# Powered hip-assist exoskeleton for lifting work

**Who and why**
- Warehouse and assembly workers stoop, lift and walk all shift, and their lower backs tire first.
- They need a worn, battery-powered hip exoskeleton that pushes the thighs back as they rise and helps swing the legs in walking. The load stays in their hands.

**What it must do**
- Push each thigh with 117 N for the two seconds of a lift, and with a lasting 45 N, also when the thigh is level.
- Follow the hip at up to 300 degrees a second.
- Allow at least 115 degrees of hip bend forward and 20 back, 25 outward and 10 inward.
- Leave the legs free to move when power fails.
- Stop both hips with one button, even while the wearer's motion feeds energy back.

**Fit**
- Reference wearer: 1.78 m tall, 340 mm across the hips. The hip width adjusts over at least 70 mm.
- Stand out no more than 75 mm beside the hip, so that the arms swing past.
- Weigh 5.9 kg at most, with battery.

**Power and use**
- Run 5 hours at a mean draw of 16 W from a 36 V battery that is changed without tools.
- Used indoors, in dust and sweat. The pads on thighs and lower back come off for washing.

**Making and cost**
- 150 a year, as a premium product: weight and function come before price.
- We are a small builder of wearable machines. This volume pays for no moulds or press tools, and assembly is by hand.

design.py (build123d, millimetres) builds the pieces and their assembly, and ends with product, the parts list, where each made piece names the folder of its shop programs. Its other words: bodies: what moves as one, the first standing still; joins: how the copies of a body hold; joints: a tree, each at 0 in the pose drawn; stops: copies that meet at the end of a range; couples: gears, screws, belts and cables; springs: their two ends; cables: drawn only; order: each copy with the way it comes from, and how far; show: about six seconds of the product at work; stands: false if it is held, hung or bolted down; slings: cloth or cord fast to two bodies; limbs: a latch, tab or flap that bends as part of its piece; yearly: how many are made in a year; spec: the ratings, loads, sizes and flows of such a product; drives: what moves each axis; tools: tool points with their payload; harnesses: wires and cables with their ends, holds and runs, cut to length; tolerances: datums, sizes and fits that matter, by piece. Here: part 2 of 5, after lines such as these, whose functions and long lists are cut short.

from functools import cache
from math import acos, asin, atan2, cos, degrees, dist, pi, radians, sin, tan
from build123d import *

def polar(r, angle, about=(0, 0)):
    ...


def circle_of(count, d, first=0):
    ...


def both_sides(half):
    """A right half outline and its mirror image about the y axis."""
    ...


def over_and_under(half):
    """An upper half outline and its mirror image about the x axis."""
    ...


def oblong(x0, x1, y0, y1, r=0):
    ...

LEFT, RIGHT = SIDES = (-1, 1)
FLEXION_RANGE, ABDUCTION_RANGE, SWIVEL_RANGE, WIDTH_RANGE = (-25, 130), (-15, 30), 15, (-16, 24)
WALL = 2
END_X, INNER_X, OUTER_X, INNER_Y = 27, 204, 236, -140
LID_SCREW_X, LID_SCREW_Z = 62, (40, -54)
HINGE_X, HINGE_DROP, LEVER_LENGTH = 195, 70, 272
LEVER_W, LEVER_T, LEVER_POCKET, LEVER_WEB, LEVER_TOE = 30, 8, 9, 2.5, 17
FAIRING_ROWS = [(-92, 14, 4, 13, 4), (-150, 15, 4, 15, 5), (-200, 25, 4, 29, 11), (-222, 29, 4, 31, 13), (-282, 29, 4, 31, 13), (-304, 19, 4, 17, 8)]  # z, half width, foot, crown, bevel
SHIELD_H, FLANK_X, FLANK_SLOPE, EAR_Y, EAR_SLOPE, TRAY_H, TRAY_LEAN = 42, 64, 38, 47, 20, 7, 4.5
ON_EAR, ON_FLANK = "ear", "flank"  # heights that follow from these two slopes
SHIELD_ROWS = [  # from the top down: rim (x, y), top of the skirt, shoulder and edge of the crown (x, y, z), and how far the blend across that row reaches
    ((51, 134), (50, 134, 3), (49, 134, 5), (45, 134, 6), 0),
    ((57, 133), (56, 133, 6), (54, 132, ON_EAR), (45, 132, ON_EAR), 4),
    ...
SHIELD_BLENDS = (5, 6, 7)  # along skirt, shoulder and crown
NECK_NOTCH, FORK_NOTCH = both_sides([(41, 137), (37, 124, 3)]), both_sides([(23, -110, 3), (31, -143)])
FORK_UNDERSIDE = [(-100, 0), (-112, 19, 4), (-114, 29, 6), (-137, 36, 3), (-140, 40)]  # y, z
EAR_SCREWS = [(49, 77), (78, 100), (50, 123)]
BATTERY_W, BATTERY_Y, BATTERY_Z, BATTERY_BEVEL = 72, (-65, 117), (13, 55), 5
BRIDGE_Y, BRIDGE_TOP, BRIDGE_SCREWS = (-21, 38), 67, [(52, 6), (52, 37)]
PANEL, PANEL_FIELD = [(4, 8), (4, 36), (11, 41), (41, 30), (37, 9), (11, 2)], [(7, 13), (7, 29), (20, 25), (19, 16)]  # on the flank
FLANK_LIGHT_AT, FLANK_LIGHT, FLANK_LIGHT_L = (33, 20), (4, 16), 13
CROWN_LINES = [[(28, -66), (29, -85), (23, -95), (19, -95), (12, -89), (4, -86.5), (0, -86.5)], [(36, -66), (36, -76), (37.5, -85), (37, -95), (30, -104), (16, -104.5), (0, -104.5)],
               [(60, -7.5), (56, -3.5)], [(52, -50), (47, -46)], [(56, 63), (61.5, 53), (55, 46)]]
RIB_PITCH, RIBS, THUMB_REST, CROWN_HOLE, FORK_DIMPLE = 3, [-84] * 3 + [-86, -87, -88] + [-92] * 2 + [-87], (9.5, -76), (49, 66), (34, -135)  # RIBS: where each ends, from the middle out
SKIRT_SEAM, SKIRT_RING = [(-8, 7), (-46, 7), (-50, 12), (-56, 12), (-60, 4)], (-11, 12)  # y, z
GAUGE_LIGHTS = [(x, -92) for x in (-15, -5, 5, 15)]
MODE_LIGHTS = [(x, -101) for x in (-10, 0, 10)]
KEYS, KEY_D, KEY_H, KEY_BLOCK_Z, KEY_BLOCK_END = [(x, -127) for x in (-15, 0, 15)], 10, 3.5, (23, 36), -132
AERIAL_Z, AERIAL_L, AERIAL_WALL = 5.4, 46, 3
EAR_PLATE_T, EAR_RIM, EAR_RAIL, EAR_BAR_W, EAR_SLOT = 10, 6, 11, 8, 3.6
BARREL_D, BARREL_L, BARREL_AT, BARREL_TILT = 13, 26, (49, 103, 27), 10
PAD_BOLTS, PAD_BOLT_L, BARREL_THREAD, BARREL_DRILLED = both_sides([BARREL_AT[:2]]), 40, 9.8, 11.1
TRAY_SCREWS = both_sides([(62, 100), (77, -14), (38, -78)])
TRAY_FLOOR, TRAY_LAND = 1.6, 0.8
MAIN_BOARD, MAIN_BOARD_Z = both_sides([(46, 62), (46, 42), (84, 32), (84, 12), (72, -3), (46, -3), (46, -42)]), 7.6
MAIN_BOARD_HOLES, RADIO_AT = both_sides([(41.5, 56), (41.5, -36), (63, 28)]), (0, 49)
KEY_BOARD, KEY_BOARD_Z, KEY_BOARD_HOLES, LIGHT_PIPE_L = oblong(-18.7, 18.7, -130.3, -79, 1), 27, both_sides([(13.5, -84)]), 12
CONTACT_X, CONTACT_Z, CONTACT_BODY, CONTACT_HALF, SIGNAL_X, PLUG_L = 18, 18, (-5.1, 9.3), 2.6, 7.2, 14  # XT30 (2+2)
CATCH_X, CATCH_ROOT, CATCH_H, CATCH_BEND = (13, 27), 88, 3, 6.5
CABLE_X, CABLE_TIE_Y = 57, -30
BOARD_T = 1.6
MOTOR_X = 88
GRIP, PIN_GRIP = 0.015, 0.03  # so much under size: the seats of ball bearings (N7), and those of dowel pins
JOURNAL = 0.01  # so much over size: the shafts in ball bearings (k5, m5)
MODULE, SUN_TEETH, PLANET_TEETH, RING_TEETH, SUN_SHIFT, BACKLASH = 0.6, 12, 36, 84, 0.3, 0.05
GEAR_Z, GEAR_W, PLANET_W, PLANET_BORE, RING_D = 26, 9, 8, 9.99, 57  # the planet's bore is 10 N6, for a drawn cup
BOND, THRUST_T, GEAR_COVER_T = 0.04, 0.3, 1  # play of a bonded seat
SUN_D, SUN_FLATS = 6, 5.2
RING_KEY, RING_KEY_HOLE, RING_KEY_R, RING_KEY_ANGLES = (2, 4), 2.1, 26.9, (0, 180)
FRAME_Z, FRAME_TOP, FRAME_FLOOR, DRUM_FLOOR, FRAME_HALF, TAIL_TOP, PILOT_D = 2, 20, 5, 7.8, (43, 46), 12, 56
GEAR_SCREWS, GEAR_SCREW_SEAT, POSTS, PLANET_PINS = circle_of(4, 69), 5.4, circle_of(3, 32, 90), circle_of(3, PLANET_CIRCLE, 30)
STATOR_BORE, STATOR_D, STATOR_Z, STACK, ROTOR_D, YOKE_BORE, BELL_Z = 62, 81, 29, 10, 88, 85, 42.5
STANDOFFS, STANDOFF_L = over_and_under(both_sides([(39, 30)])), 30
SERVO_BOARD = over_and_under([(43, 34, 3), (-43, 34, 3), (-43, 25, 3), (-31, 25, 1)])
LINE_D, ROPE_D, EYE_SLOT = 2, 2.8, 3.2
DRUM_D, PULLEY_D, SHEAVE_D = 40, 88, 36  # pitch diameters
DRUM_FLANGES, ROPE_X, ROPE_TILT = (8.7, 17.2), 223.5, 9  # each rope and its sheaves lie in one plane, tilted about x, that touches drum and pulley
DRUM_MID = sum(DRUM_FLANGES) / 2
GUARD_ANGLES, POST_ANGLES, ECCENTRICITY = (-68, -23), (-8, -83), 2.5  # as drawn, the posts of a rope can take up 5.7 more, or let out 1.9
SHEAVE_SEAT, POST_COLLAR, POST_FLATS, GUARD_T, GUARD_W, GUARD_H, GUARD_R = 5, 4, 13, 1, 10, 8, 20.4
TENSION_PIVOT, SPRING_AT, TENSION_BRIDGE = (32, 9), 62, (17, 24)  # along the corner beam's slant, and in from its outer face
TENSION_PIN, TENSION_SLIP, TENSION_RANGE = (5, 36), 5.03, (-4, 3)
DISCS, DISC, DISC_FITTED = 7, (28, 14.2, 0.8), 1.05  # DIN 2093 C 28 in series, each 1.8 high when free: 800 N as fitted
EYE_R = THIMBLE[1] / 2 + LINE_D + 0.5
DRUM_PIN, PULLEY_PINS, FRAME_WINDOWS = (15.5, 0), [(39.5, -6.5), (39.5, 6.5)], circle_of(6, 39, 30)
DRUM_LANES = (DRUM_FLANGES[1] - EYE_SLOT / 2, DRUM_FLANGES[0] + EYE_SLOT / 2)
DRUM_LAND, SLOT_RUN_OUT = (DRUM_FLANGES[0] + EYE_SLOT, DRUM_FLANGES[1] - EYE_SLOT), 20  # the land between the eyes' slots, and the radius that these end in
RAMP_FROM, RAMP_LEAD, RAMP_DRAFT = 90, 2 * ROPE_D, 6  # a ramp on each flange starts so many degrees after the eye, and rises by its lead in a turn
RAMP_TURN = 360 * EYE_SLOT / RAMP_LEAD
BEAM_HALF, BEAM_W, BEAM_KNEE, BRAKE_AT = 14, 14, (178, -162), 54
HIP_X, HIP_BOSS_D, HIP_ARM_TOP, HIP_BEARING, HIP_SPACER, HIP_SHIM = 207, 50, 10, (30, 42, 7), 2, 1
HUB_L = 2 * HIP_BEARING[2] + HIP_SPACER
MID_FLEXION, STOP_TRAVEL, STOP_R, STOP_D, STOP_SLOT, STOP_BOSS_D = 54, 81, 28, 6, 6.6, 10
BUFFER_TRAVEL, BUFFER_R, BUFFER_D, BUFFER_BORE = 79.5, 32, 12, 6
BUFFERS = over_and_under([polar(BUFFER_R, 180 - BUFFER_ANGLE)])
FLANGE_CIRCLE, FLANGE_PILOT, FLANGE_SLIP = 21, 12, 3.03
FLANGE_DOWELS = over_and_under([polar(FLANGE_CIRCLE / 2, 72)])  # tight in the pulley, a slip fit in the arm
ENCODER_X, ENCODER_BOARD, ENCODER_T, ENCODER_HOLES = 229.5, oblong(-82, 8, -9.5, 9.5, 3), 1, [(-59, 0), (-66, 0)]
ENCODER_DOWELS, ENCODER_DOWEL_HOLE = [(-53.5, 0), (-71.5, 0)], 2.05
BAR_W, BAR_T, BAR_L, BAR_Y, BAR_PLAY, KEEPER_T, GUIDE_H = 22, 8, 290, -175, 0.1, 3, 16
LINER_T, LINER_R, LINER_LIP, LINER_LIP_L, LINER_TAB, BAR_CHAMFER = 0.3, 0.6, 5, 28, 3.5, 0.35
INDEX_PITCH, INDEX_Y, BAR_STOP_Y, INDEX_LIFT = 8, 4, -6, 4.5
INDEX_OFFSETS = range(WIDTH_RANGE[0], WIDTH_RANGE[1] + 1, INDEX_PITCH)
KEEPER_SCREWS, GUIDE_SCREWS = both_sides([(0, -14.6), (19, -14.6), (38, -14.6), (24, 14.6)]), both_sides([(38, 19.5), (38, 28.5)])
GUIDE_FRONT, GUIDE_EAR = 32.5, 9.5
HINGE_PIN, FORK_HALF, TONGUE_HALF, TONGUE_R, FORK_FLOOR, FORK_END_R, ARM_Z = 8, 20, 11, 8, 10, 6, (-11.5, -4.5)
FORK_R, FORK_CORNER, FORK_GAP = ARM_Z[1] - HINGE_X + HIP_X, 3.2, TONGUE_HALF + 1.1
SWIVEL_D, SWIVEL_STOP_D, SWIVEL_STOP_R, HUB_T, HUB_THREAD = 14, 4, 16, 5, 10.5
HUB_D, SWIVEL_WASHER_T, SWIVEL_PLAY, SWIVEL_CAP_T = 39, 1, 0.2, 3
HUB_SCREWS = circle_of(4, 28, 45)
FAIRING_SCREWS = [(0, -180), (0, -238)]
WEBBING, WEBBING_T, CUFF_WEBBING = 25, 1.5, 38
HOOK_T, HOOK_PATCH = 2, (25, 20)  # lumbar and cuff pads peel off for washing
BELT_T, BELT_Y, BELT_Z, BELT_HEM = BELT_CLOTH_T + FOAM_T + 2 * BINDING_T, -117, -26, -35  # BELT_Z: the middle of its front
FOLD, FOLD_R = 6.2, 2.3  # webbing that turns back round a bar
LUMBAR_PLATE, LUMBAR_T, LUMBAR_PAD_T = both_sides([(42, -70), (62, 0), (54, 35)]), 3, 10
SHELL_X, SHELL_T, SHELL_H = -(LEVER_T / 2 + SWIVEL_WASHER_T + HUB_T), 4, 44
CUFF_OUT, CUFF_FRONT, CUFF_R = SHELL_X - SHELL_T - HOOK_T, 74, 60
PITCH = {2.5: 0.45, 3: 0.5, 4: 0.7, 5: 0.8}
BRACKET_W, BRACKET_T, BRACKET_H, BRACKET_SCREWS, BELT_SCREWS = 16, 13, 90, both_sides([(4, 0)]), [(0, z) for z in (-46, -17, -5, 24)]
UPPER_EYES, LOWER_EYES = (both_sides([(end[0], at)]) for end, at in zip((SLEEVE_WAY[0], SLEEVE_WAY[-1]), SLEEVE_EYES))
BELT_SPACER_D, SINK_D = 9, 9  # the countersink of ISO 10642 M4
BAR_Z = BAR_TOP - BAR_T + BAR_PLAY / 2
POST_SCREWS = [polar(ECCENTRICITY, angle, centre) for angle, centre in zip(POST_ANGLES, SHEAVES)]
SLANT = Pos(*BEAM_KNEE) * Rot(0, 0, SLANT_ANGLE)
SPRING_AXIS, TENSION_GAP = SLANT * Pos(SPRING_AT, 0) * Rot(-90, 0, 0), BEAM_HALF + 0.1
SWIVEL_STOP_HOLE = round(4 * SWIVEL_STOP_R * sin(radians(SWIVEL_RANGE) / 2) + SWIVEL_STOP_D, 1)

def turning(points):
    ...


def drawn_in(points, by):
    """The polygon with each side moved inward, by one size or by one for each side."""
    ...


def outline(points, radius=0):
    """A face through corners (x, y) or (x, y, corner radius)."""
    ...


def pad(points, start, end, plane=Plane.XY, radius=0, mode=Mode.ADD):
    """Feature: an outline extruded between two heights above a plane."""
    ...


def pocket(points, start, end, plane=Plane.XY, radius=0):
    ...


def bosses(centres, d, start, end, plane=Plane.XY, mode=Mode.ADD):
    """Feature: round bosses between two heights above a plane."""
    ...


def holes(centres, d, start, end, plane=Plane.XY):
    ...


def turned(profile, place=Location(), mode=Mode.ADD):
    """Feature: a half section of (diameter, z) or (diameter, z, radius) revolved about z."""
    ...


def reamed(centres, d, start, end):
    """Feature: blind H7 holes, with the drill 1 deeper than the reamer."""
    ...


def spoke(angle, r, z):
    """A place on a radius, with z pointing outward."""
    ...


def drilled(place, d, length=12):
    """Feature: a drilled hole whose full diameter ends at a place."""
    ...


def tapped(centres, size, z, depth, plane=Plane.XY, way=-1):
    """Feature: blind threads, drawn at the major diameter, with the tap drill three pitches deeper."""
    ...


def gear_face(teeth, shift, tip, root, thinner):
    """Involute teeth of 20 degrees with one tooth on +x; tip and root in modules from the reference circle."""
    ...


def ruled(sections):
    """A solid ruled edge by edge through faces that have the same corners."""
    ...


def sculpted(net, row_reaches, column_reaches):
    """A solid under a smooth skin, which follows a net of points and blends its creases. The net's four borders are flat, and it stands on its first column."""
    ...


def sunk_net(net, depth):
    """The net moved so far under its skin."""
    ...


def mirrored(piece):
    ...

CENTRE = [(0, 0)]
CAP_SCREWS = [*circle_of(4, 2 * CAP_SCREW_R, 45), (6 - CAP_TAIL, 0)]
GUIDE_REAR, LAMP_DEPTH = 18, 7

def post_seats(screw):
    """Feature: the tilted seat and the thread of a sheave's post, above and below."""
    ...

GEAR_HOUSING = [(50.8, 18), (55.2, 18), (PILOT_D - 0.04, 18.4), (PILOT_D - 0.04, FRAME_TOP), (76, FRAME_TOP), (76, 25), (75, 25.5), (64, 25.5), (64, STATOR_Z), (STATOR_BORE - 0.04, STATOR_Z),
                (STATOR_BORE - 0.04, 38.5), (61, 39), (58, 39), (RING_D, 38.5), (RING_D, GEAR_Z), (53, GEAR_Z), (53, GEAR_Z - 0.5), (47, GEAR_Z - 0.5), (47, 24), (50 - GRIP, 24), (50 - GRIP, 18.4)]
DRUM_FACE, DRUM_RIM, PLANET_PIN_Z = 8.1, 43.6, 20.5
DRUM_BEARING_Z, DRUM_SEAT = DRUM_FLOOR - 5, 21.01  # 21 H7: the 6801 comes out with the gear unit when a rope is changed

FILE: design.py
CARRIER = [(0, DRUM_BEARING_Z), (11.2, DRUM_BEARING_Z), (12 + JOURNAL, DRUM_BEARING_Z + 0.4), (12 + JOURNAL, DRUM_FLOOR), (14.4, DRUM_FLOOR), (14.4, DRUM_FACE), (DRUM_RIM, DRUM_FACE), (DRUM_RIM, DRUM_FLANGES[0]),
           *((DRUM_D - ROPE_D, z) for z in DRUM_FLANGES), (DRUM_RIM, DRUM_FLANGES[1]), (DRUM_RIM, 17.7), (42.6, 18),
           (40 + JOURNAL, 18), (40 + JOURNAL, GEAR_Z - 0.5), (39, GEAR_Z), (13.6, GEAR_Z), (13 - GRIP, GEAR_Z - 0.3), (13 - GRIP, 21.5), (10, 21.5), (10, 19), (0, 19)]
SUN_SHAFT = [(0, 21.5), (4.4, 21.5), (5 + JOURNAL / 2, 21.8), (5 + JOURNAL / 2, 25.5), (6, 25.5), (6, GEAR_Z), (SUN_D - BOND / 2, GEAR_Z + GEAR_W), (SUN_D - BOND / 2, 43.7), (5, 44.2), (0, 44.2)]
BELL_RIM_Z = 40.5
ROTOR_BELL = [(5, 36), (9.4, 36), (10 + JOURNAL / 2, 36.3), (10 + JOURNAL / 2, 41), (12.4, 41), (12.4, BELL_Z), (82, BELL_Z), (82, BELL_RIM_Z), (YOKE_BORE - 0.6, BELL_RIM_Z), (YOKE_BORE - 0.04, 40.8), (YOKE_BORE - 0.04, 43),
              (ROTOR_D, 43), (ROTOR_D, BELL_Z + 2), (11, BELL_Z + 2), (11, 47), (5, 47)]
BELL_HOLES, BELL_HOLE_D = circle_of(6, 45), 17  # a key reaches the carrier's screws through them
CAP_Z, CAP_D, CAP_SEAT = (GEAR_Z + GEAR_W, 41), 42, 19 + BOND  # the 6800 is pressed on the bell, and slides into the cap wet with retaining compound
FLATS_Z = CAP_Z[0] + 0.8


def ring_key_holes(ring_z):
    """The ring gear slides in wet with retaining compound, and is turned until two pins drop into these holes; the stator shuts them in."""
    for angle in RING_KEY_ANGLES:
        drilled(spoke(angle, RING_KEY_R, ring_z + GEAR_W / 2), RING_KEY_HOLE)


def make_gear_housing():
    """Holds the carrier's main bearing and the ring gear inside, and the stator outside."""
    with BuildPart() as housing:
        turned(GEAR_HOUSING)
        holes(GEAR_SCREWS, 3, FRAME_TOP, GEAR_Z)
        ring_key_holes(GEAR_Z)
    return housing.part


def slot_floor(pitch_d, pin):
    """What is left of a rope wheel in the slot that takes an eye."""
    with BuildSketch() as core:
        Circle((pitch_d - ROPE_D) / 2 + 0.1)
        split(bisect_by=Plane.YZ.offset(pin[0] - EYE_R), keep=Keep.BOTTOM)
        fillet(core.vertices().group_by(Axis.X)[-1], 5)
    return core.sketch


def eye_slots(wheel, pitch_d, pin, levels):
    core = slot_floor(pitch_d, pin)
    reach = core.edges().sort_by(Axis.X)[0].radius + SLOT_RUN_OUT
    end = polar(reach, degrees(acos((pin[0] - EYE_R) / reach)))
    with BuildPart() as slotted:
        add(wheel)
        for z in levels:
            with BuildSketch(Plane.XY.offset(z)):
                add(outline(over_and_under([(0, 0), end, (pitch_d, end[1])])))
                with Locations(*over_and_under([end])):
                    Circle(SLOT_RUN_OUT)
                add(core, mode=Mode.SUBTRACT)
            extrude(amount=EYE_SLOT / 2, both=True, mode=Mode.SUBTRACT)
    return slotted.part


def drilled_carrier():
    with BuildPart() as carrier:
        turned(CARRIER)
        reamed(PLANET_PINS, 6 - PIN_GRIP, GEAR_Z, PLANET_PIN_Z)
        tapped(POSTS, 3, GEAR_Z, 6)
        tapped([DRUM_PIN], 4, DRUM_FACE, 13, way=1)
    return carrier.part


def rope_ramp():
    """A left-hand helix on the front flange. It leads the rope to the drum's middle, so that the second turn lies on the land and stays out of the eye's slot."""
    root, rim, z, before = (DRUM_D - ROPE_D) / 2, DRUM_RIM / 2, DRUM_FLANGES[0], 10
    lean, foot = tan(radians(RAMP_DRAFT)), z - RAMP_LEAD * before / 360
    with BuildPart() as ramp:
        with BuildLine() as path:
            Helix(RAMP_LEAD, RAMP_LEAD * (before + RAMP_TURN) / 360, root, (0, 0, foot), lefthand=True)
        with BuildSketch(Plane.XZ):
            add(outline([(root - 1, foot + lean), (rim + 1, foot - lean * (rim + 1 - root)), (rim + 1, foot - EYE_SLOT - 1), (root - 1, foot - EYE_SLOT - 1)]))
        sweep(path=path.line, is_frenet=True)
        turned(oblong(2 * root, DRUM_RIM, *DRUM_FLANGES), mode=Mode.INTERSECT)
    return Rot(0, 0, before - RAMP_FROM) * ramp.part


def make_carrier_drum():
    """Planet carrier and rope drum in one piece. One rope winds on as the other winds off, each from its eye beside a flange."""
    carrier, ramp = drilled_carrier(), rope_ramp()
    with BuildPart() as drum:
        add([carrier, ramp, Pos(0, 0, 2 * DRUM_MID) * Rot(180, 0, 0) * ramp])
    return eye_slots(drum.part, DRUM_D, DRUM_PIN, DRUM_LANES)


def make_carrier_cap():
    with BuildPart() as cap:
        bosses(CENTRE, CAP_D, *CAP_Z)
        bosses(POSTS, 7, GEAR_Z, CAP_Z[0])
        holes(CENTRE, 16, *CAP_Z)
        holes(CENTRE, CAP_SEAT, CAP_Z[1] - 5, CAP_Z[1])
        holes(PLANET_PINS, 6 - PIN_GRIP, *CAP_Z)
        holes(POSTS, 3.4, GEAR_Z, CAP_Z[1])
        holes(POSTS, 6, CAP_Z[1] - 4, CAP_Z[1])
    return cap.part


def washer(bore, outside, thickness, *more):
    """A flat ring; more: further holes as (centre, diameter)."""
    with BuildPart() as disc:
        bosses(CENTRE, outside, 0, thickness)
        for centre, d in ((CENTRE[0], bore), *more):
            holes([centre], d, 0, thickness)
    return disc.part


def make_gear_cover():
    """Lies on the ring gear and keeps the NLGI 2 grease in the gear room, with a gap seal round the carrier's cap."""
    return washer(CAP_D + 0.6, RING_D - 0.2, GEAR_COVER_T)


def make_sun_pinion():
    """Two flats drive it; the bell slides on by hand and is bonded."""
    with BuildPart() as sun:
        turned(SUN_SHAFT)
        extrude(Pos(0, 0, GEAR_Z) * gear_face(SUN_TEETH, SUN_SHIFT, 1, 1.25, BACKLASH), amount=GEAR_W, dir=(0, 0, 1))
        for way in SIDES:
            pocket(oblong(way * SUN_FLATS / 2, way * SUN_D, -SUN_D, SUN_D), FLATS_Z, SUN_SHAFT[-1][1])
    return sun.part


def make_planet():
    with BuildPart() as planet:
        extrude(gear_face(PLANET_TEETH, -SUN_SHIFT, 1, 1.25, BACKLASH), amount=PLANET_W, dir=(0, 0, 1))
        turned([(0, 0), (PLANET_BORE, 0), (PLANET_BORE, PLANET_W - 0.3), (PLANET_BORE + 0.6, PLANET_W), (0, PLANET_W)], mode=Mode.SUBTRACT)  # HK0608 seat
    return planet.part


def ring_gap_face():
    return Rot(0, 0, 180 / RING_TEETH) * gear_face(RING_TEETH, -SUN_SHIFT, 1.25, 0.8, -BACKLASH)


RING_BLANK = [(48, 0), (RING_D - 0.8, 0), (RING_D - BOND, 0.4), (RING_D - BOND, GEAR_W), (48, GEAR_W)]


def make_ring_gear():
    with BuildPart() as ring:
        turned(RING_BLANK)
        extrude(ring_gap_face(), amount=GEAR_W, dir=(0, 0, 1), mode=Mode.SUBTRACT)
        ring_key_holes(0)
    return ring.part


def bell_bore():
    with BuildSketch() as bore:
        Circle(SUN_D / 2)
        Rectangle(SUN_FLATS + BOND, 2 * SUN_D, mode=Mode.INTERSECT)
    return bore.sketch


def make_rotor_bell():
    bore = bell_bore()
    with BuildPart() as bell:
        turned(ROTOR_BELL)
        extrude(bore, amount=47, mode=Mode.SUBTRACT)
        holes(CENTRE, 6.1, BELL_Z + 2, 47)  # for the encoder's magnet
        holes(BELL_HOLES, BELL_HOLE_D, BELL_Z, 45)
    return bell.part


def make_stator():
    with BuildPart() as stator:
        with BuildSketch():
            Circle(STATOR_D / 2)
            Circle(STATOR_BORE / 2, mode=Mode.SUBTRACT)
            with PolarLocations(STATOR_D / 2, 36):
                Rectangle(1.6, 1.6, mode=Mode.SUBTRACT)
        extrude(amount=STACK)
        with PolarLocations(36.2, 36, 5):  # the coils' heads
            with Locations((0, 0, STACK / 2)):
                Box(6, 5, STACK + 5)
    return stator.part


def make_magnet_ring():
    with BuildPart() as ring:
        turned([(84, 0), (ROTOR_D, 0), (ROTOR_D, 14), (YOKE_BORE, 14), (YOKE_BORE, STACK + 1), (84, STACK + 1)])
        with BuildSketch():
            with PolarLocations(41.7, 42):
                Rectangle(1.4, 5)
        extrude(amount=STACK)
    return ring.part


def make_servo_board():
    with BuildPart() as board:
        pad(SERVO_BOARD, 0, BOARD_T)
        holes(STANDOFFS, 3.2, 0, BOARD_T)
    return board.part


# ---------------------------------------------------------------- rope stage

PULLEY_ROPE_Z, PULLEY_TOP, ROPE_GROOVE = ROPE_X - HIP_X, 20, 3
PULLEY_RECESS, PULLEY_RIM_Z, SHEAVE_ROPE_Z, FLANGE_SCREWS = 79, 13, 3.5, circle_of(5, FLANGE_CIRCLE, 36)
HIP_PULLEY = [(FLANGE_PILOT + 0.8, -HIP_SHIM), (29.4, -HIP_SHIM), (30 + JOURNAL, 0.3 - HIP_SHIM), (30 + JOURNAL, HUB_L), (33, HUB_L), (33, HUB_L + 1), (PULLEY_RECESS, HUB_L + 1), (PULLEY_RECESS, PULLEY_RIM_Z), (90.8, PULLEY_RIM_Z),
              (91.4, PULLEY_RIM_Z + 0.3), (91.4, PULLEY_TOP - 0.3), (90.8, PULLEY_TOP), (0, PULLEY_TOP), (0, PULLEY_RIM_Z), (FLANGE_PILOT, PULLEY_RIM_Z), (FLANGE_PILOT, 0.4 - HIP_SHIM)]
PULLEY_HOLES = [polar(23.3, a) for a in (-42, 0, 42)]
EYE_FLOOR_X, EYE_RUN_OUT, EYE_BLEND = PULLEY_PINS[0][0] - EYE_R, ((PULLEY_D - ROPE_D) / 2 - 0.1) / sin(radians(45)), 10
EYE_FLOOR = [(EYE_FLOOR_X, EYE_RUN_OUT - EYE_FLOOR_X, EYE_BLEND), (0, EYE_RUN_OUT)]  # the floor of the eyes' slot is rounded into the groove, so that no rope lies on an edge
SHEAVE = [(18, -1), (23, -1), (25, 1), (39, 1), (39.6, 1.3), (39.6, 5.7), (39, 6), (25, 6), (24, 7), (21.6, 7), (21 - GRIP, 6.7), (21 - GRIP, 0), (18, 0)]
POST_L = POST_COLLAR + SHEAVE_ROPE_Z + SHEAVE_SEAT - 0.2
SHEAVE_POST = [(0, 0), (14.4, 0), (14.4, POST_COLLAR), (12 + JOURNAL, POST_COLLAR), (12 + JOURNAL, POST_L - 0.3), (11.4, POST_L), (0, POST_L)]


def rope_groove(root, width, z):
    turned([(root, z - width / 2, width / 2), (root + 12, z - width / 2), (root + 12, z + width / 2), (root, z + width / 2, width / 2)], mode=Mode.SUBTRACT)


def stop_slot():
    """Its ends are the hip's hard stops, at -27 and 135 degrees: the peak torque is 1430 N on the pin, 79 MPa on the metal and 170 MPa in the pin. The buffers touch 1.5 degrees earlier."""
    end = STOP_TRAVEL - degrees((STOP_SLOT - STOP_D) / 2 / STOP_R)
    with BuildSketch() as slot:
        SlotArc(Edge.make_three_point_arc(*(polar(STOP_R, 180 + k * end) for k in (-1, 0, 1))), STOP_SLOT)
    return slot.sketch


def drilled_pulley():
    with BuildSketch() as land:  # for the eyes' screws
        Circle(PULLEY_RECESS / 2)
        split(bisect_by=Plane.YZ.offset(31), keep=Keep.BOTTOM)
        fillet(land.vertices().group_by(Axis.X)[-1], 6.5)
    with BuildPart() as pulley:
        turned(HIP_PULLEY)
        with BuildSketch(Plane.XY.offset(PULLEY_RIM_Z)):
            Circle(PULLEY_RECESS / 2 + 1)
            add(land.sketch, mode=Mode.SUBTRACT)
        extrude(amount=HUB_L + 2 - PULLEY_RIM_Z)
        holes(CENTRE, 6.1, PULLEY_TOP - 2.5, PULLEY_TOP)  # for the encoder's magnet
        bosses(BUFFERS, BUFFER_BORE - BOND, PULLEY_RIM_Z, HUB_L + 2)
        tapped(FLANGE_SCREWS, 4, -HIP_SHIM, 11.5, way=1)
        reamed(FLANGE_DOWELS, 3 - PIN_GRIP, -HIP_SHIM, 6)
        holes(PULLEY_HOLES, 12, HUB_L + 0.5, PULLEY_TOP)
        holes(PULLEY_PINS, 4, PULLEY_RIM_Z, PULLEY_TOP)
    return pulley.part


@cache
def make_hip_pulley():
    """Rope pulley and hip shaft in one piece; +x points between the two ropes' eyes."""
    slot, blank = stop_slot(), drilled_pulley()
    with BuildPart() as pulley:
        add(blank)
        rope_groove(PULLEY_D - ROPE_D, ROPE_GROOVE, PULLEY_ROPE_Z)
        pocket(over_and_under([*EYE_FLOOR, (PULLEY_D, EYE_RUN_OUT)]), PULLEY_ROPE_Z - EYE_SLOT / 2, PULLEY_ROPE_Z + EYE_SLOT / 2)
        extrude(Pos(0, 0, HUB_L) * slot, amount=PULLEY_TOP - HUB_L, dir=(0, 0, 1), mode=Mode.SUBTRACT)
    return pulley.part


def make_sheave():
    with BuildPart() as sheave:
        turned(SHEAVE)
        rope_groove(SHEAVE_D - ROPE_D, ROPE_GROOVE, SHEAVE_ROPE_Z)
    return sheave.part


def make_sheave_post():
    """Eccentric. With the outer cover off, open spanners reach it from the side: one of 13 turns it until the tension arm stands 3 off the beam, and one of 8 clamps it with the bearing's ring and the guard."""
    with BuildPart() as post:
        turned(SHEAVE_POST)
        for k in range(6):
            pocket(oblong(POST_FLATS / 2, POST_FLATS, -POST_FLATS, POST_FLATS), 0, POST_COLLAR - 1, Plane(Rot(0, 0, 30 + 60 * k)))
        holes([(ECCENTRICITY, 0)], 5.3, 0, POST_L)
    return post.part


def tension_arm_blank():
    (x, y), back, eye = TENSION_PIVOT, TENSION_BRIDGE[1], 5.5
    near, far = (SPRING_AT + way * (DISC[0] / 2 + 0.5) for way in SIDES)
    with BuildPart() as arm:
        pad([(x - eye, y - eye, eye - 0.5), (SPRING_AT + 8, 7.5, 10), (far, 20, 2), (far, back, 0.5), (near, back, 0.5), (near - 2, y + eye - 1, 8.5), (x - eye, y + eye, eye - 1)], 0, 2 * BEAM_HALF, Plane(SLANT))
        post_seats(POST_SCREWS[1])
    return arm.part


def make_tension_arm():
    """A fork astride the corner beam that carries the second sheave of both ropes. Torque leaves the sum of their pulls as it is, so the springs behind its bridge don't soften the drive;
    when the ropes bed in by 0.8 more, it follows by 1 and they keep 470 N."""
    blank = tension_arm_blank()
    with BuildPart() as arm:
        add(blank)
        pocket(oblong(0, 2 * SPRING_AT, 0, TENSION_BRIDGE[0]), -TENSION_GAP, TENSION_GAP, Plane(SLANT))
        holes(CENTRE, 17, *TENSION_BRIDGE, Plane(SPRING_AXIS))
        holes([TENSION_PIVOT], TENSION_SLIP, -2 * BEAM_HALF, 2 * BEAM_HALF, Plane(SLANT))
    return arm.part


SPOOL_SEAT = TENSION_BRIDGE[1] + DISCS * DISC_FITTED
SPRING_SPOOL = [(4.3, BEAM_W), (13, BEAM_W), (14, BEAM_W + 0.5), (14, SPOOL_SEAT), (19, SPOOL_SEAT), (19, SPOOL_SEAT + 1.5), (18, SPOOL_SEAT + 2), (4.3, SPOOL_SEAT + 2)]


def make_spring_spool():
    """Guides the disc springs, and sets their fitted length when it is screwed home on the beam."""
    with BuildPart() as spool:
        turned(SPRING_SPOOL)
    return spool.part


def make_disc_springs():
    (outside, bore, t), cone = DISC, DISC_FITTED - DISC[2]
    with BuildPart() as stack:
        for k in range(DISCS):
            (low, high), z, land = ((outside, bore), (bore, outside))[k % 2], k * DISC_FITTED, (-0.8, 0.8)[k % 2]
            turned([(low, z), (low + land, z), (high, z + cone), (high, z + DISC_FITTED), (high - land, z + DISC_FITTED), (low, z + t)])
    return stack.part


def make_brake_resistor():
    with BuildPart() as resistor:  # TO-247
        pad(oblong(-15.5, 5.5, -7.9, 7.9, 0.5), 0, 5)
        holes(CENTRE, 3.6, 0, 5)
        for way in SIDES:
            pad(oblong(-19.5, -15.5, way * 4.4, way * 5.8), 2.2, 3)
    return resistor.part


def guard_plan(reach):
    with BuildSketch() as plan:
        Circle(9)
        add(outline(oblong(0, reach, -GUARD_W / 2, GUARD_W / 2)))
        Circle(6.15, mode=Mode.SUBTRACT)
    return plan.sketch


def make_rope_guard():
    """Centred on the sheave's post; its finger stands 0.6 off the rim, so that a slack rope stays in the groove."""
    t, plan = GUARD_T, guard_plan(GUARD_R - 2 * GUARD_T)
    with BuildPart() as guard:
        extrude(plan, amount=t)
        pad([(GUARD_R - 3 * t, 0), (GUARD_R + t, 0, 2 * t), (GUARD_R + t, GUARD_H), (GUARD_R, GUARD_H), (GUARD_R, t, t), (GUARD_R - 3 * t, t)], -GUARD_W / 2, GUARD_W / 2, Plane.XZ)
    return guard.part

def make_encoder_board():
    with BuildPart() as board:
        pad(ENCODER_BOARD, 0, ENCODER_T)
        holes(ENCODER_HOLES, 2.7, 0, ENCODER_T)
        holes(ENCODER_DOWELS, ENCODER_DOWEL_HOLE, 0, ENCODER_T)
        holes(CAP_SCREWS[-1:], 8, 0, ENCODER_T)
    return board.part


# ---------------------------------------------------------------- width slide

def make_width_bar():
    low, high = WIDTH_RANGE
    with BuildPart() as bar:
        pad(oblong(-BAR_L / 2, BAR_L / 2, (BAR_PLAY - BAR_W) / 2, (BAR_W - BAR_PLAY) / 2, 2), 0, BAR_T - BAR_PLAY)
        chamfer(bar.edges().filter_by(Plane.XY), BAR_CHAMFER)
        with BuildSketch(Plane.XY.offset(BAR_T - BAR_PLAY)):
            SlotOverall(2 * END_X + 60, 7)
        extrude(amount=-0.8, mode=Mode.SUBTRACT)
        with BuildSketch():  # grooves for the stop screws
            with Locations(*both_sides([(MOTOR_X + (low + high) / 2, BAR_STOP_Y)])):
                SlotOverall(high - low + 4, 4.6)
        extrude(amount=3, mode=Mode.SUBTRACT)
        holes(both_sides([(MOTOR_X + at, INDEX_Y) for at in INDEX_OFFSETS]), 4.2, 0, BAR_T)
        holes(both_sides([(123, 0), (136, 0)]), 10, 0, BAR_T)
        holes(BRACKET_SCREWS, 4, 0, BAR_T)
    return bar.part


GUIDE_PLAN = both_sides([(FRAME_HALF[0] - 11, GUIDE_REAR, 3.5), (FRAME_HALF[0] - 11, GUIDE_FRONT, 2), (FRAME_HALF[0], GUIDE_FRONT, 2), (FRAME_HALF[0], -GUIDE_REAR, 2)])


def make_bar_guide():
    """Its ears cover the frame's whole edge, with two rows of screws: the joint stays shut to 54 N m."""
    x, y = FRAME_HALF[0], BAR_W / 2 + LINER_T
    with BuildPart() as guide:
        pad(GUIDE_PLAN, 1 - GUIDE_H, -KEEPER_T)
        pad(oblong(-7, 7, BAR_STOP_Y - 4, INDEX_Y + 7, 3), -GUIDE_H, -KEEPER_T)
        pocket(oblong(-x, x, -y, y), -KEEPER_T - BAR_T - 2 * LINER_T, 0)
        for way in SIDES:
            pocket(oblong(way * (x - 15), way * (x + 5), 15, GUIDE_FRONT + 5, 3.2), -GUIDE_H, -GUIDE_EAR)
        holes(GUIDE_SCREWS, 4.3, -GUIDE_H, 0)
        tapped(KEEPER_SCREWS, 3, -KEEPER_T, 7)
        holes([(0, INDEX_Y)], 8, -GUIDE_H, 0)  # M8 x 0.75 for the index plunger
        holes([(0, BAR_STOP_Y)], 4, -GUIDE_H, 0)
        holes(both_sides([(16, 0), (32, 0)]), 12, -GUIDE_H, 0)
        holes(both_sides([(MOTOR_X - LID_SCREW_X, LID_SCREW_Z[1] + FRAME_HALF[1])]), 3, y, GUIDE_REAR, Plane.XZ)
    return guide.part


def make_bar_keeper():
    """Closes the guide."""
    with BuildPart() as keeper:
        pad(GUIDE_PLAN, 0, KEEPER_T)
        pocket(oblong(-28, 28, -6, 6, 5), 0, KEEPER_T)
        holes(KEEPER_SCREWS, 3.2, 0, KEEPER_T)
        holes(GUIDE_SCREWS, 4.3, 0, KEEPER_T)
    return keeper.part


def make_slide_liner():
    """A greased channel of hard bronze round one edge of the bar, with a tab over each end of the guide. Its lips take the hip's torque: 2350 N at peak, 27 MPa on the 20 mm at the mouth."""
    x, y, z, t, r = FRAME_HALF[0], BAR_W / 2, BAR_T / 2, LINER_T, LINER_R
    with BuildPart() as liner:
        pad(both_sides([(x + r, y + t, r), (x + r, y + LINER_TAB), (x + r + t, y + LINER_TAB), (x + r + t, y, r + t)]), r - z, z - r)
        for way in SIDES:
            pad(over_and_under([(y, z, r), (y - LINER_LIP, z), (y - LINER_LIP, z + t), (y + t, z + t, r + t)]), way * (x - 1), way * (x - 1 - LINER_LIP_L), Plane.YZ)
    return liner.part


BRACKET_FACE = BELT_Y - BELT_T / 2 - BAR_Y


def make_lumbar_bracket():
    """Its jaws grip the bar's front edge and its post backs the lumbar plate: 210 MPa if it takes both hips' 80 N m alone."""
    y, edge = BRACKET_FACE, BAR_W / 2
    jaws = [(6, BAR_T + 8, 3), (6, BAR_T), (edge + 3.4, BAR_T, 3.2), (edge + 3.4, 0, 3.2), (-edge, 0)]
    with BuildPart() as bracket:
        pad([(-edge, -BRACKET_T, 6), (22, -BRACKET_T, 20), (y, 2, 3), (y, BRACKET_H, 1), (y - 8, BRACKET_H, 3), (y - 13, BAR_T + 11, 10), *jaws], -BRACKET_W / 2, BRACKET_W / 2, Plane.YZ)
        holes([(28, 5)], 12, -BRACKET_W, BRACKET_W, Plane.YZ)
        holes(BRACKET_SCREWS, 4.3, -BRACKET_T, 0)
        holes([(x, z - BAR_Z) for x, z in BELT_SCREWS[1:]], 4, -y, 15 - y, Plane.XZ)
        tapped([(0, BELT_SCREWS[0][1] - BAR_Z)], 4, -y, 9.5, Plane.XZ, way=1)
    return bracket.part


def lumbar_blank():
    with BuildPart() as plate:
        pad(LUMBAR_PLATE, 0, LUMBAR_T, radius=16)
        for way in SIDES:
            pocket([(way * x, y) for x, y in ((15, -40), (38, -40), (50, 0), (46, 22), (15, 22))], 0, LUMBAR_T, radius=8)
        holes(BELT_SCREWS + LOWER_EYES, 4.5, 0, LUMBAR_T)
    return plate.part


def make_lumbar_plate():
    """Lies inside the belt, which presses it on the wearer's back through its pad."""
    blank = lumbar_blank()
    with BuildPart() as plate:
        add(blank)
        with Locations(*((*p, LUMBAR_T) for p in BELT_SCREWS)):
            CounterSinkHole(4.5 / 2, SINK_D / 2, counter_sink_angle=90)
    return plate.part


def make_lumbar_pad():
    with BuildPart() as cushion:
        pad(drawn_in(LUMBAR_PLATE, -6), 0, LUMBAR_PAD_T, radius=22)
    return cushion.part


# ---------------------------------------------------------------- thigh lever

def make_output_arm():
    """Bolted to the hip pulley; its fork, along -y, takes the lever."""
    pin, r = HINGE_X - HIP_X, FORK_R
    with BuildPart() as arm:
        pad(both_sides([(FORK_HALF, FORK_HALF, FORK_HALF), (FORK_HALF, -HINGE_DROP)]), *ARM_Z)
        pad([(17 - HINGE_DROP, pin - r), (17 - HINGE_DROP, pin + r), (-HINGE_DROP - r, pin + r, FORK_END_R), (-HINGE_DROP - r, pin - r, FORK_END_R)], -FORK_HALF, FORK_HALF, Plane.YZ)
        pocket(oblong(-FORK_GAP, FORK_GAP, -HINGE_DROP - 20, FORK_FLOOR - HINGE_DROP, FORK_CORNER), pin - r, pin + r)
        bosses(CENTRE, 33, ARM_Z[1], -HIP_SHIM)
        bosses(CENTRE, FLANGE_PILOT - 0.04, -HIP_SHIM, 2.5)
        holes(circle_of(5, FLANGE_CIRCLE, -90), 4.5, ARM_Z[0], 0)
        holes(circle_of(5, FLANGE_CIRCLE, -90), 7.5, ARM_Z[0], ARM_Z[0] + 4.5)
        holes(circle_of(5, FLANGE_CIRCLE, 90)[1:], FLANGE_SLIP, ARM_Z[0], 0)  # two for each side's dowels
        holes([(0, -35)], 20, *ARM_Z)
        holes([(-HINGE_DROP, pin)], HINGE_PIN - PIN_GRIP, -FORK_HALF, FORK_HALF, Plane.YZ)
    return arm.part


def tongue_outline():
    """The lever's head seen along its pin: two stop faces meet the fork's floor at the ends of the range."""
    inward, outward = ABDUCTION_RANGE
    stop = lambda angle, along: polar(along, -angle, polar(FORK_FLOOR, 90 - angle))
    return [stop(outward, FORK_R), stop(outward, 1), stop(inward, -1), stop(inward, -FORK_R), (-TONGUE_R, -12), (TONGUE_R, -12)]


def make_thigh_lever():
    t, w, foot, eye = LEVER_T / 2, LEVER_W / 2, -LEVER_LENGTH, HUB_D / 2
    with BuildPart() as lever:
        pad(tongue_outline(), -TONGUE_HALF, TONGUE_HALF, Plane.XZ)
        pad(oblong(-TONGUE_HALF, TONGUE_HALF, -12, 12)[:2] + [(TONGUE_HALF, 5.5, 2), (TONGUE_HALF - 4, 10), (4 - TONGUE_HALF, 10), (-TONGUE_HALF, 5.5, 2)], -12, 12, Plane.YZ, mode=Mode.INTERSECT)
        for way in SIDES:  # clear of the fork's round corners
            pocket(oblong(6.5, 12, way * (FORK_GAP - FORK_CORNER), way * FORK_GAP), -12, 10)
        pad(both_sides([(TONGUE_HALF, -10), (TONGUE_HALF, -17, 8), (w, -25, 8), (w, foot + 32, 20), (eye, foot + 14, 20), (eye, foot - LEVER_TOE, LEVER_TOE)]), -t, t, Plane.YZ)
        for ends in ((-173, -98), (-231, -187)):  # under the fairing
            pocket(oblong(-LEVER_POCKET, LEVER_POCKET, *ends, 6.5), LEVER_WEB - t, t, Plane.YZ)
        pocket(oblong(-LEVER_POCKET, LEVER_POCKET, -90, -36, 6.5), -t, t - LEVER_WEB, Plane.YZ)  # on the body side
        holes(CENTRE, HINGE_PIN + 2, -w, w, Plane.XZ)
        holes([(0, foot)], SWIVEL_D + 2, -t, t, Plane.YZ)
        holes([(0, foot + SWIVEL_STOP_R)], SWIVEL_STOP_HOLE, -t, t, Plane.YZ)
        holes(FAIRING_SCREWS, 3.2, -t, t, Plane.YZ)
        holes(FAIRING_SCREWS, 6.5, -t, t - 3, Plane.YZ)
    return lever.part


@cache
def fairing_body(inset):
    """The lever fairing: six-sided sections, open toward the lever."""
    sections = []
    for k, (z, half, foot, crown, bevel) in enumerate(FAIRING_ROWS):
        z += inset * ((k == len(FAIRING_ROWS) - 1) - (k == 0))
        corners = over_and_under([(foot - 2 * inset, half, 0), (crown - bevel * 0.7, half, 3 - inset), (crown, half - bevel, 3 - inset)])
        sections.append(Pos(0, 0, z) * outline(drawn_in(corners, inset)))
    with BuildPart() as body:
        add(ruled(sections))
    return body.part


def make_lever_fairing():
    skin, room = fairing_body(0), fairing_body(1.6)
    (z1, _, _, x1, _), (z0, _, _, x0, _) = FAIRING_ROWS[-2:]
    toe = Plane(((x0 + x1) / 2, 0, (z0 + z1) / 2), x_dir=(0, 1, 0), z_dir=(z1 - z0, 0, x0 - x1))
    with BuildPart() as fairing:
        add(skin)
        add(room, mode=Mode.SUBTRACT)
        for screw, top in zip(FAIRING_SCREWS, (22.3, 30)):
            bosses([screw], 7, LEVER_T / 2, top, Plane.YZ)
        holes(FAIRING_SCREWS, 2.3, LEVER_T / 2, LEVER_T / 2 + 9, Plane.YZ)
        holes(CENTRE, 11, -3, 1, toe)
    return fairing.part


HUB_TOP = HUB_T + LEVER_T + 2 * SWIVEL_WASHER_T + SWIVEL_PLAY
CUFF_HUB = [(0, 0), (HUB_D, 0), (HUB_D, HUB_T - 0.4), (HUB_D - 0.8, HUB_T), (SWIVEL_D - 0.05, HUB_T), (SWIVEL_D - 0.05, HUB_TOP - 0.4), (SWIVEL_D - 0.8, HUB_TOP), (0, HUB_TOP)]
SWIVEL_KEY = ((0, SWIVEL_STOP_R), SWIVEL_STOP_D + 0.2)  # the stop pin also keys washers and cap to the hub


def make_cuff_hub():
    with BuildPart() as hub:
        turned(CUFF_HUB)
        tapped(CENTRE, 5, HUB_TOP, HUB_THREAD)
        holes(HUB_SCREWS, 4, 0, HUB_T)
        holes([(0, SWIVEL_STOP_R)], SWIVEL_STOP_D - PIN_GRIP, 0, HUB_T)
    return hub.part


def make_swivel_washer():
    """One on each face of the lever: they take the cuff's tilting moment, 11 N m at peak, at 4 MPa."""
    return washer(SWIVEL_D + 0.2, HUB_D, SWIVEL_WASHER_T, SWIVEL_KEY)


def make_swivel_cap():
    return washer(5.3, HUB_D + 3, SWIVEL_CAP_T, SWIVEL_KEY)


SHELL_R, SHELL_REAR, SHELL_TIP, SHELL_CORNER = CUFF_R + HOOK_T, -24, 44, 12
SHELL_BEND = (CUFF_OUT - CUFF_R, CUFF_FRONT - CUFF_R)
SHELL_END = SHELL_BEND[0] - SHELL_TIP


def round_thigh(inner, outer, rear, end):
    """In plan, a layer round the front of the thigh."""
    x, y = SHELL_BEND
    return [(x + inner, rear), (x + outer, rear), (x + outer, y + outer, outer), (end, y + outer), (end, y + inner), (x + inner, y + inner, inner)]


def make_thigh_shell():
    """Curves round the front of the thigh, where the drive pushes. It pulls the leg forward by a loop that is sewn across it on to the cuff pad."""
    with BuildPart() as shell:
        pad(round_thigh(SHELL_R, SHELL_R + SHELL_T, SHELL_REAR, SHELL_END), -SHELL_H / 2, SHELL_H / 2)
        fillet([*shell.edges().filter_by(Axis.X).group_by(Axis.Y)[0], *shell.edges().filter_by(Axis.Y).group_by(Axis.X)[0]], SHELL_CORNER)
        holes(HUB_SCREWS, 4.5, SHELL_X - SHELL_T, SHELL_X, Plane.YZ)
    return shell.part


def make_cuff_hook_and_loop():
    """Only keeps the pad in its place."""
    with BuildPart() as tape:
        pad(round_thigh(SHELL_R - HOOK_T, SHELL_R, SHELL_BEND[1] - 0.1, SHELL_END + 16), -WEBBING / 2, WEBBING / 2)
    return tape.part


# ---------------------------------------------------------------- back unit

FLANK = Plane((FLANK_X, 0, SHIELD_H), x_dir=(cos(radians(FLANK_SLOPE)), 0, -sin(radians(FLANK_SLOPE))), z_dir=(sin(radians(FLANK_SLOPE)), 0, cos(radians(FLANK_SLOPE))))
EAR = Plane(Pos(0, EAR_Y, SHIELD_H) * Rot(-EAR_SLOPE, 0, 0))
EAR_HOLES = [(x, (y - EAR_Y) / cos(radians(EAR_SLOPE))) for x, y in EAR_SCREWS]
BARREL_SEAT = Pos(*BARREL_AT) * Rot(-90 - BARREL_TILT, 0, 0)
NECK_Y, FORK_Y = NECK_NOTCH[1][1], FORK_NOTCH[0][1]
CHANNEL_X = BATTERY_W / 2 + 0.4


def shield_point(x, y, z=0):
    return Vector(x, y, {ON_EAR: SHIELD_H - (y - EAR_Y) * tan(radians(EAR_SLOPE)), ON_FLANK: SHIELD_H - (x - FLANK_X) * tan(radians(FLANK_SLOPE))}.get(z, z))


@cache
def shield_form(depth):
    """The right half of the shield's blended form, or what lies so deep under its skin, short of the tips."""
    rows = SHIELD_ROWS[1:-1] if depth else SHIELD_ROWS
    net = [[*(shield_point(*p) for p in row[:4]), shield_point(0, *row[3][1:])] for row in rows]
    if depth:
        net = [[Vector(row[0].X, row[0].Y, -1), *row[1:]] for row in sunk_net(net, depth)]
        for k in (0, -1):
            net[k] = [Vector(p.X, rows[k][3][1] - depth, p.Z) for p in net[k]]
    return sculpted(net, [row[4] for row in rows[1:-1]], SHIELD_BLENDS)


def shield_body(inset):
    """That half with battery channel, neck and fork, or the room inside a wall of that thickness; the prongs are solid."""
    form, (heel, _), (tip, top) = shield_form(inset), FORK_UNDERSIDE[0], FORK_UNDERSIDE[-1]
    under = [(heel + 3, -5), FORK_UNDERSIDE[1][:2], (FORK_UNDERSIDE[1][0], 60), (tip - 5, 60)] if inset else [(heel, -5), *FORK_UNDERSIDE, (tip - 5, top)]
    with BuildPart() as body:
        add(form)
        channel = both_sides([(CHANNEL_X, BATTERY_Z[0] - 0.3), (CHANNEL_X, SHIELD_H - 4, 4 - inset), (CHANNEL_X + 10, SHIELD_H + 5)])
        pocket(drawn_in(channel, -inset), -150, inset - BATTERY_Y[0], Plane.XZ)
        pocket(drawn_in([*under, (tip - 5, -5)], -inset), -1, 60, Plane.YZ)
        for notch in (NECK_NOTCH, oblong(-60, 60, tip - 5, FORK_Y) if inset else FORK_NOTCH):
            pocket(drawn_in(notch, -inset), -5, 60)
    return body.part


@cache
def battery_body(inset):
    (y0, y1), (z0, z1), x = BATTERY_Y, BATTERY_Z, BATTERY_W / 2
    with BuildPart() as body:
        pad(drawn_in([(y0, z0), (y1, z0), (y1, z1 - 9), (y1 - 17, z1), (y0 + 18, z1), (y0, z1 - 7)], inset), inset - x, x - inset, Plane.YZ)
        chamfer([e for e in body.edges() if abs(e.center().X) > 1 and e.center().Z > z1 - 10], BATTERY_BEVEL - 0.9 * inset)
        pad(oblong(inset - x - 0.01, x - inset + 0.01, y0 + inset - 0.01, y1 - inset + 0.01, 4 - inset), 0, z1 + 1, mode=Mode.INTERSECT)
    return body.part


@cache
def bridge_body():
    with BuildPart() as body:
        pad(both_sides([(63, SHIELD_H), (62, SHIELD_H + 7, 2), (45, BRIDGE_TOP - 9, 3), (24, BRIDGE_TOP, 3)]), -60, 40, Plane.XZ)
        pad(both_sides([(24, BRIDGE_Y[1]), (44, BRIDGE_Y[1] + 5), (57, BRIDGE_Y[1] + 5), (62.5, 36), (62.5, 4), (50, -8), (24, BRIDGE_Y[0])]), 0, 80, radius=3, mode=Mode.INTERSECT)
    return body.part


def seam_line(points, width=1):
    """A styling line along an open path."""
    sides = [drawn_in(points, by)[1:-1] for by in (width / 2, -width / 2)] if len(points) > 2 else [[], []]
    end = lambda p, a, b, way: polar(way * turning(points) * width / 2, degrees(atan2(b[1] - a[1], b[0] - a[0])) + 90, p)
    one, other = ([end(points[0], *points[:2], way), *side, end(points[-1], *points[-2:], way)] for side, way in zip(sides, (1, -1)))
    return outline(one + other[::-1])


def shield_engraving():
    """Seams, ribs, panel and fields, sunk 0.7 under the skin wherever it curves."""
    ribs = [[(x, BATTERY_Y[0] - 3 if x > THUMB_REST[0] + 2 else THUMB_REST[1] - 2), (x, end)] for x, end in ((RIB_PITCH * (k + 0.5), end) for k, end in enumerate(RIBS))]
    disc = lambda at, d: Pos(*at) * Face(Wire.make_circle(d / 2))
    crown = [*map(seam_line, CROWN_LINES + ribs), outline(oblong(0, THUMB_REST[0], THUMB_REST[1], BATTERY_Y[0] - 2)), disc(CROWN_HOLE, 3)]
    flank = [outline(PANEL, 3) - outline(drawn_in(PANEL, 1.4), 1.6), outline(PANEL_FIELD, 1)]
    skirt = [seam_line(SKIRT_SEAM), disc(SKIRT_RING, 7) - disc(SKIRT_RING, 4.6)]
    floor = shield_form(0.7)
    with BuildPart() as engraving:
        for faces, plane, height in ((crown, Plane.XY.offset(28), 20), (flank, FLANK.offset(-5), 7), (skirt, Plane.YZ.offset(55), 45)):
            extrude([plane * face.face() for face in faces], amount=height, dir=plane.z_dir)
        add(floor, mode=Mode.SUBTRACT)
    return engraving.part


def right_of(points):
    return [p for p in points if p[0] > 0]


def contact_window(play):
    return drawn_in(oblong(*(CONTACT_X + x for x in CONTACT_BODY), CONTACT_Z - CONTACT_HALF, CONTACT_Z + CONTACT_HALF), -play)


BARREL = over_and_under([(0, BARREL_L / 2), (BARREL_D - 5, BARREL_L / 2), (BARREL_D, BARREL_L / 2 - 5)])


def make_shield():
    skin, room, core, engraving = shield_body(0), shield_body(WALL), shield_body(WALL / 2), shield_engraving()
    floor, bolt = BATTERY_Z[0] - 0.3, right_of(PAD_BOLTS)
    with BuildPart() as inside:
        bosses(right_of(TRAY_SCREWS), 7, 0, SHIELD_H)
        bosses(right_of(MAIN_BOARD_HOLES), 7.4, MAIN_BOARD_Z, SHIELD_H)
        bosses(right_of(KEY_BOARD_HOLES), 6, KEY_BOARD_Z + BOARD_T, SHIELD_H)
        bosses(BRIDGE_SCREWS, 7, SHIELD_H - 9, SHIELD_H)
        bosses(EAR_HOLES, 7, -9, 0, EAR)
        bosses(bolt, 10, 0, SHIELD_H)
        pad(oblong(BARREL_AT[0] - 7, BARREL_AT[0] + 7, EAR_HOLES[0][1], EAR_HOLES[2][1] - 8, 3), -5.5, 0, EAR)  # the barrel's bed
        pad(oblong(CABLE_X - 4, CABLE_X + 4, CABLE_TIE_Y - 4, CABLE_TIE_Y + 4), 4, SHIELD_H)  # bridge for the cable tie
        pocket(oblong(CABLE_X - 5, CABLE_X + 5, CABLE_TIE_Y - 2, CABLE_TIE_Y + 2), 6, 8.5)
        add(core, mode=Mode.INTERSECT)
    with BuildPart() as shield:
        add(skin)
        add(room, mode=Mode.SUBTRACT)
        add(inside.part)
        holes(right_of(TRAY_SCREWS), 2.3, 0, 9)
        holes(right_of(MAIN_BOARD_HOLES), 2.3, MAIN_BOARD_Z, MAIN_BOARD_Z + 9.5)
        holes(right_of(KEY_BOARD_HOLES), 1.7, KEY_BOARD_Z, KEY_BOARD_Z + 12)
        holes(BRIDGE_SCREWS, 2.3, SHIELD_H - 9, SHIELD_H + 1)
        holes(EAR_HOLES, 2.3, -9, 1, EAR)
        holes(bolt, 4.5, 0, SHIELD_H)
        turned(BARREL, BARREL_SEAT, Mode.SUBTRACT)
        (x, y), (w, h) = FLANK_LIGHT_AT, (size / 2 + 0.1 for size in FLANK_LIGHT)
        pocket(oblong(x - w, x + w, y - h, y + h), -4, 1, FLANK)
        pocket(oblong(x - w, x + w, y - h - 2.2, y + h + 2.2), -6, -WALL, FLANK)  # the light guide's seat
        pocket(oblong(-3, 3, -0.8, 0.8, 0.7), SHIELD_H + 2.4, SHIELD_H + 6, Plane((*FORK_DIMPLE, 0)))
        add(engraving, mode=Mode.SUBTRACT)
        mirror(about=Plane.YZ)
        holes(GAUGE_LIGHTS + MODE_LIGHTS, 3.1, SHIELD_H - 3, SHIELD_H + 1)
        bosses([(0, AERIAL_Z)], 10, -NECK_Y, AERIAL_WALL - NECK_Y, Plane.XZ)
        holes([(0, AERIAL_Z)], 6.5, -130, -118, Plane.XZ)  # SMA bulkhead
        # window for the key board, holder of the battery contacts, and the battery's catch
        pocket(oblong(-19.3, 19.3, KEY_BLOCK_Z[0], KEY_BLOCK_Z[1] - 2), 104, 116, Plane.XZ)
        pad(contact_window(1.9), 1 - BATTERY_Y[0], 7 - BATTERY_Y[0], Plane.XZ)
        pocket(contact_window(0.1), -BATTERY_Y[0] - 1, 8 - BATTERY_Y[0], Plane.XZ)
        (x0, x1), hook = CATCH_X, BATTERY_Y[1] + 0.4
        for slit in (x0 - 1.2, x1):
            pocket(oblong(slit, slit + 1.2, CATCH_ROOT, NECK_Y + 1), floor - 3, floor + 1)
        pocket(oblong(x0 - 1.2, x1 + 1.2, hook, NECK_Y + 1), floor - WALL - 4.7, floor - WALL)
        pad([(hook, floor), (NECK_Y - 1, floor), (hook + 1.4, floor + CATCH_H), (hook, floor + CATCH_H)], x0, x1, Plane.YZ)
    return shield.part


TRAY_RIM = both_sides([(37, NECK_Y), (40, 133), (56, 133), (72, 120), (87, 111), (94, 98), (78, 61), (101, 37), (101, 8), (71, -50), (58, -60), (35, FORK_UNDERSIDE[0][0])])


def tray_body(inset):
    """The back plate's skin, which leans in under the shield's rim down to the cable slots, or the room inside it."""
    leans = [TRAY_LEAN * (min(a[1], b[1]) > -55 and max(a[1], b[1]) < NECK_Y - 1) for a, b in zip(TRAY_RIM, [*TRAY_RIM[1:], TRAY_RIM[0]])]
    levels = (TRAY_FLOOR - TRAY_H, -TRAY_LAND, 1) if inset else (-TRAY_H, -TRAY_LAND, 0)
    return ruled([Pos(0, 0, z) * outline(drawn_in(TRAY_RIM, [inset - lean * min(0, z + TRAY_LAND) / (TRAY_H - TRAY_LAND) for lean in leans]), 3.5 - inset) for z in levels])


def make_back_plate():
    floor = TRAY_FLOOR - TRAY_H
    with BuildPart() as plate:
        add(tray_body(0))
        add(tray_body(WALL), mode=Mode.SUBTRACT)
        bosses(TRAY_SCREWS + PAD_BOLTS, 9.6, floor, 0)
        holes(TRAY_SCREWS, 3.3, -TRAY_H, 0)
        holes(TRAY_SCREWS, 6.2, -TRAY_H, -2.5)
        holes(PAD_BOLTS, 4.5, -TRAY_H, 0)
        bosses(UPPER_EYES, 11, floor, 1)
        holes(UPPER_EYES, 5, -TRAY_H, 1)
        notch = [(-6.5, 2, 4), (6.5, 2, 4), (6.5, -16, 3), (20, -19, 0), (5, -52, 0), (-12, -44, 1), (-6.5, -34, 4)]
        for way in SIDES:
            pocket([(way * (CABLE_X + x), CABLE_TIE_Y + y, r) for x, y, r in notch], -TRAY_H, 0)
    return plate.part


def make_battery_bridge():
    x, top = BATTERY_W / 2 + 0.4, BATTERY_Z[1] + 0.3
    body = bridge_body()
    with BuildPart() as bridge:
        add(body)
        pocket(both_sides([(x, SHIELD_H - 1), (x, top - BATTERY_BEVEL), (x - BATTERY_BEVEL, top)]), -60, 40, Plane.XZ)
        pocket(oblong(-27, 27, BRIDGE_Y[0] + 6, BRIDGE_Y[1] - 4, 3), top - 1, BRIDGE_TOP - 3.5)  # cored out
        for way in SIDES:
            pocket(oblong(way * (x + 2), way * 56, 11.5, 31.5, 2), SHIELD_H, SHIELD_H + 8)
            pocket(oblong(way * (x + 2), way * 46.5, -6, 39, 2), SHIELD_H, SHIELD_H + 13)
        holes(both_sides(BRIDGE_SCREWS), 3.3, SHIELD_H, BRIDGE_TOP)
        holes(both_sides(BRIDGE_SCREWS), 6, SHIELD_H + 2.5, BRIDGE_TOP)
        middle = sum(BRIDGE_Y) / 2
        holes([(0, middle)], 35, BRIDGE_TOP - 0.8, BRIDGE_TOP)
        holes(both_sides([(14.5, middle - 20), (14.5, middle + 20)]), 4, BRIDGE_TOP - 0.8, BRIDGE_TOP)
    return bridge.part


def on_ear(a, b, z):
    """Midway between two of the ear's screws, x running from the first to the second."""
    (ax, ay), (bx, by) = EAR_HOLES[a], EAR_HOLES[b]
    return Pos((ax + bx) / 2, (ay + by) / 2, z) * Rot(0, 0, degrees(atan2(by - ay, bx - ax)))


@cache
def make_ear_plate_right():
    """An open three-cornered frame. The lifter strap enters by a slot in its upper side and is looped round the bar under it; the barrel nut lies along its inner side."""
    bar, half, barrel = Plane(on_ear(1, 2, 0)), WEBBING / 2 + 0.5, EAR.to_local_coords(Vector(BARREL_AT))
    with BuildPart() as plate:
        pad(drawn_in(EAR_HOLES, -EAR_RIM), 0, EAR_PLATE_T, radius=EAR_RIM)
        fillet(plate.edges().group_by(Axis.Z)[-1], 1.5)
        pad(both_sides([(23, EAR_RIM - 1, 0), (12, EAR_RAIL, 8)]), 0, EAR_PLATE_T - 3, Plane(on_ear(0, 2, 0)))
        pocket(drawn_in(EAR_HOLES, [EAR_BAR_W - EAR_RIM, EAR_SLOT + 3.2, 0]), 0, EAR_PLATE_T, radius=2.5)
        pocket(both_sides([(d / 2 + 0.25, z * 1.03, 1) for d, z in BARREL[1:-1]]), 0, EAR_PLATE_T, Plane((barrel.X, barrel.Y, 0)))
        pocket(oblong(-half, half, EAR_SLOT - FOLD_R, EAR_SLOT + 0.9), 0, EAR_PLATE_T, bar)
        pocket(oblong(-half, half, -EAR_RIM - 1, EAR_SLOT), 0, WEBBING_T + 0.1, bar)
        pocket(oblong(-half, half, -EAR_RIM - 1, EAR_SLOT), FOLD - 0.2, FOLD + WEBBING_T + 0.2, bar)
        holes(EAR_HOLES, 3.3, 0, EAR_PLATE_T)
        holes(EAR_HOLES, 6, 2.5, EAR_PLATE_T)
    return plate.part


def make_ear_plate_left():
    return mirrored(make_ear_plate_right())


BARREL_HOLE = Plane(Rot(90 + BARREL_TILT, 0, 0)).offset(-BARREL_D / 2)


def make_barrel_nut():
    """A bolt from the body side draws shoulder harness, back plate and shield together against it. Its thread is"""
    with BuildPart() as nut:
        turned(BARREL)
        holes(CENTRE, 4, -1, BARREL_THREAD, BARREL_HOLE)
        holes(CENTRE, 4 - PITCH[4], -1, BARREL_DRILLED, BARREL_HOLE)
    return nut.part
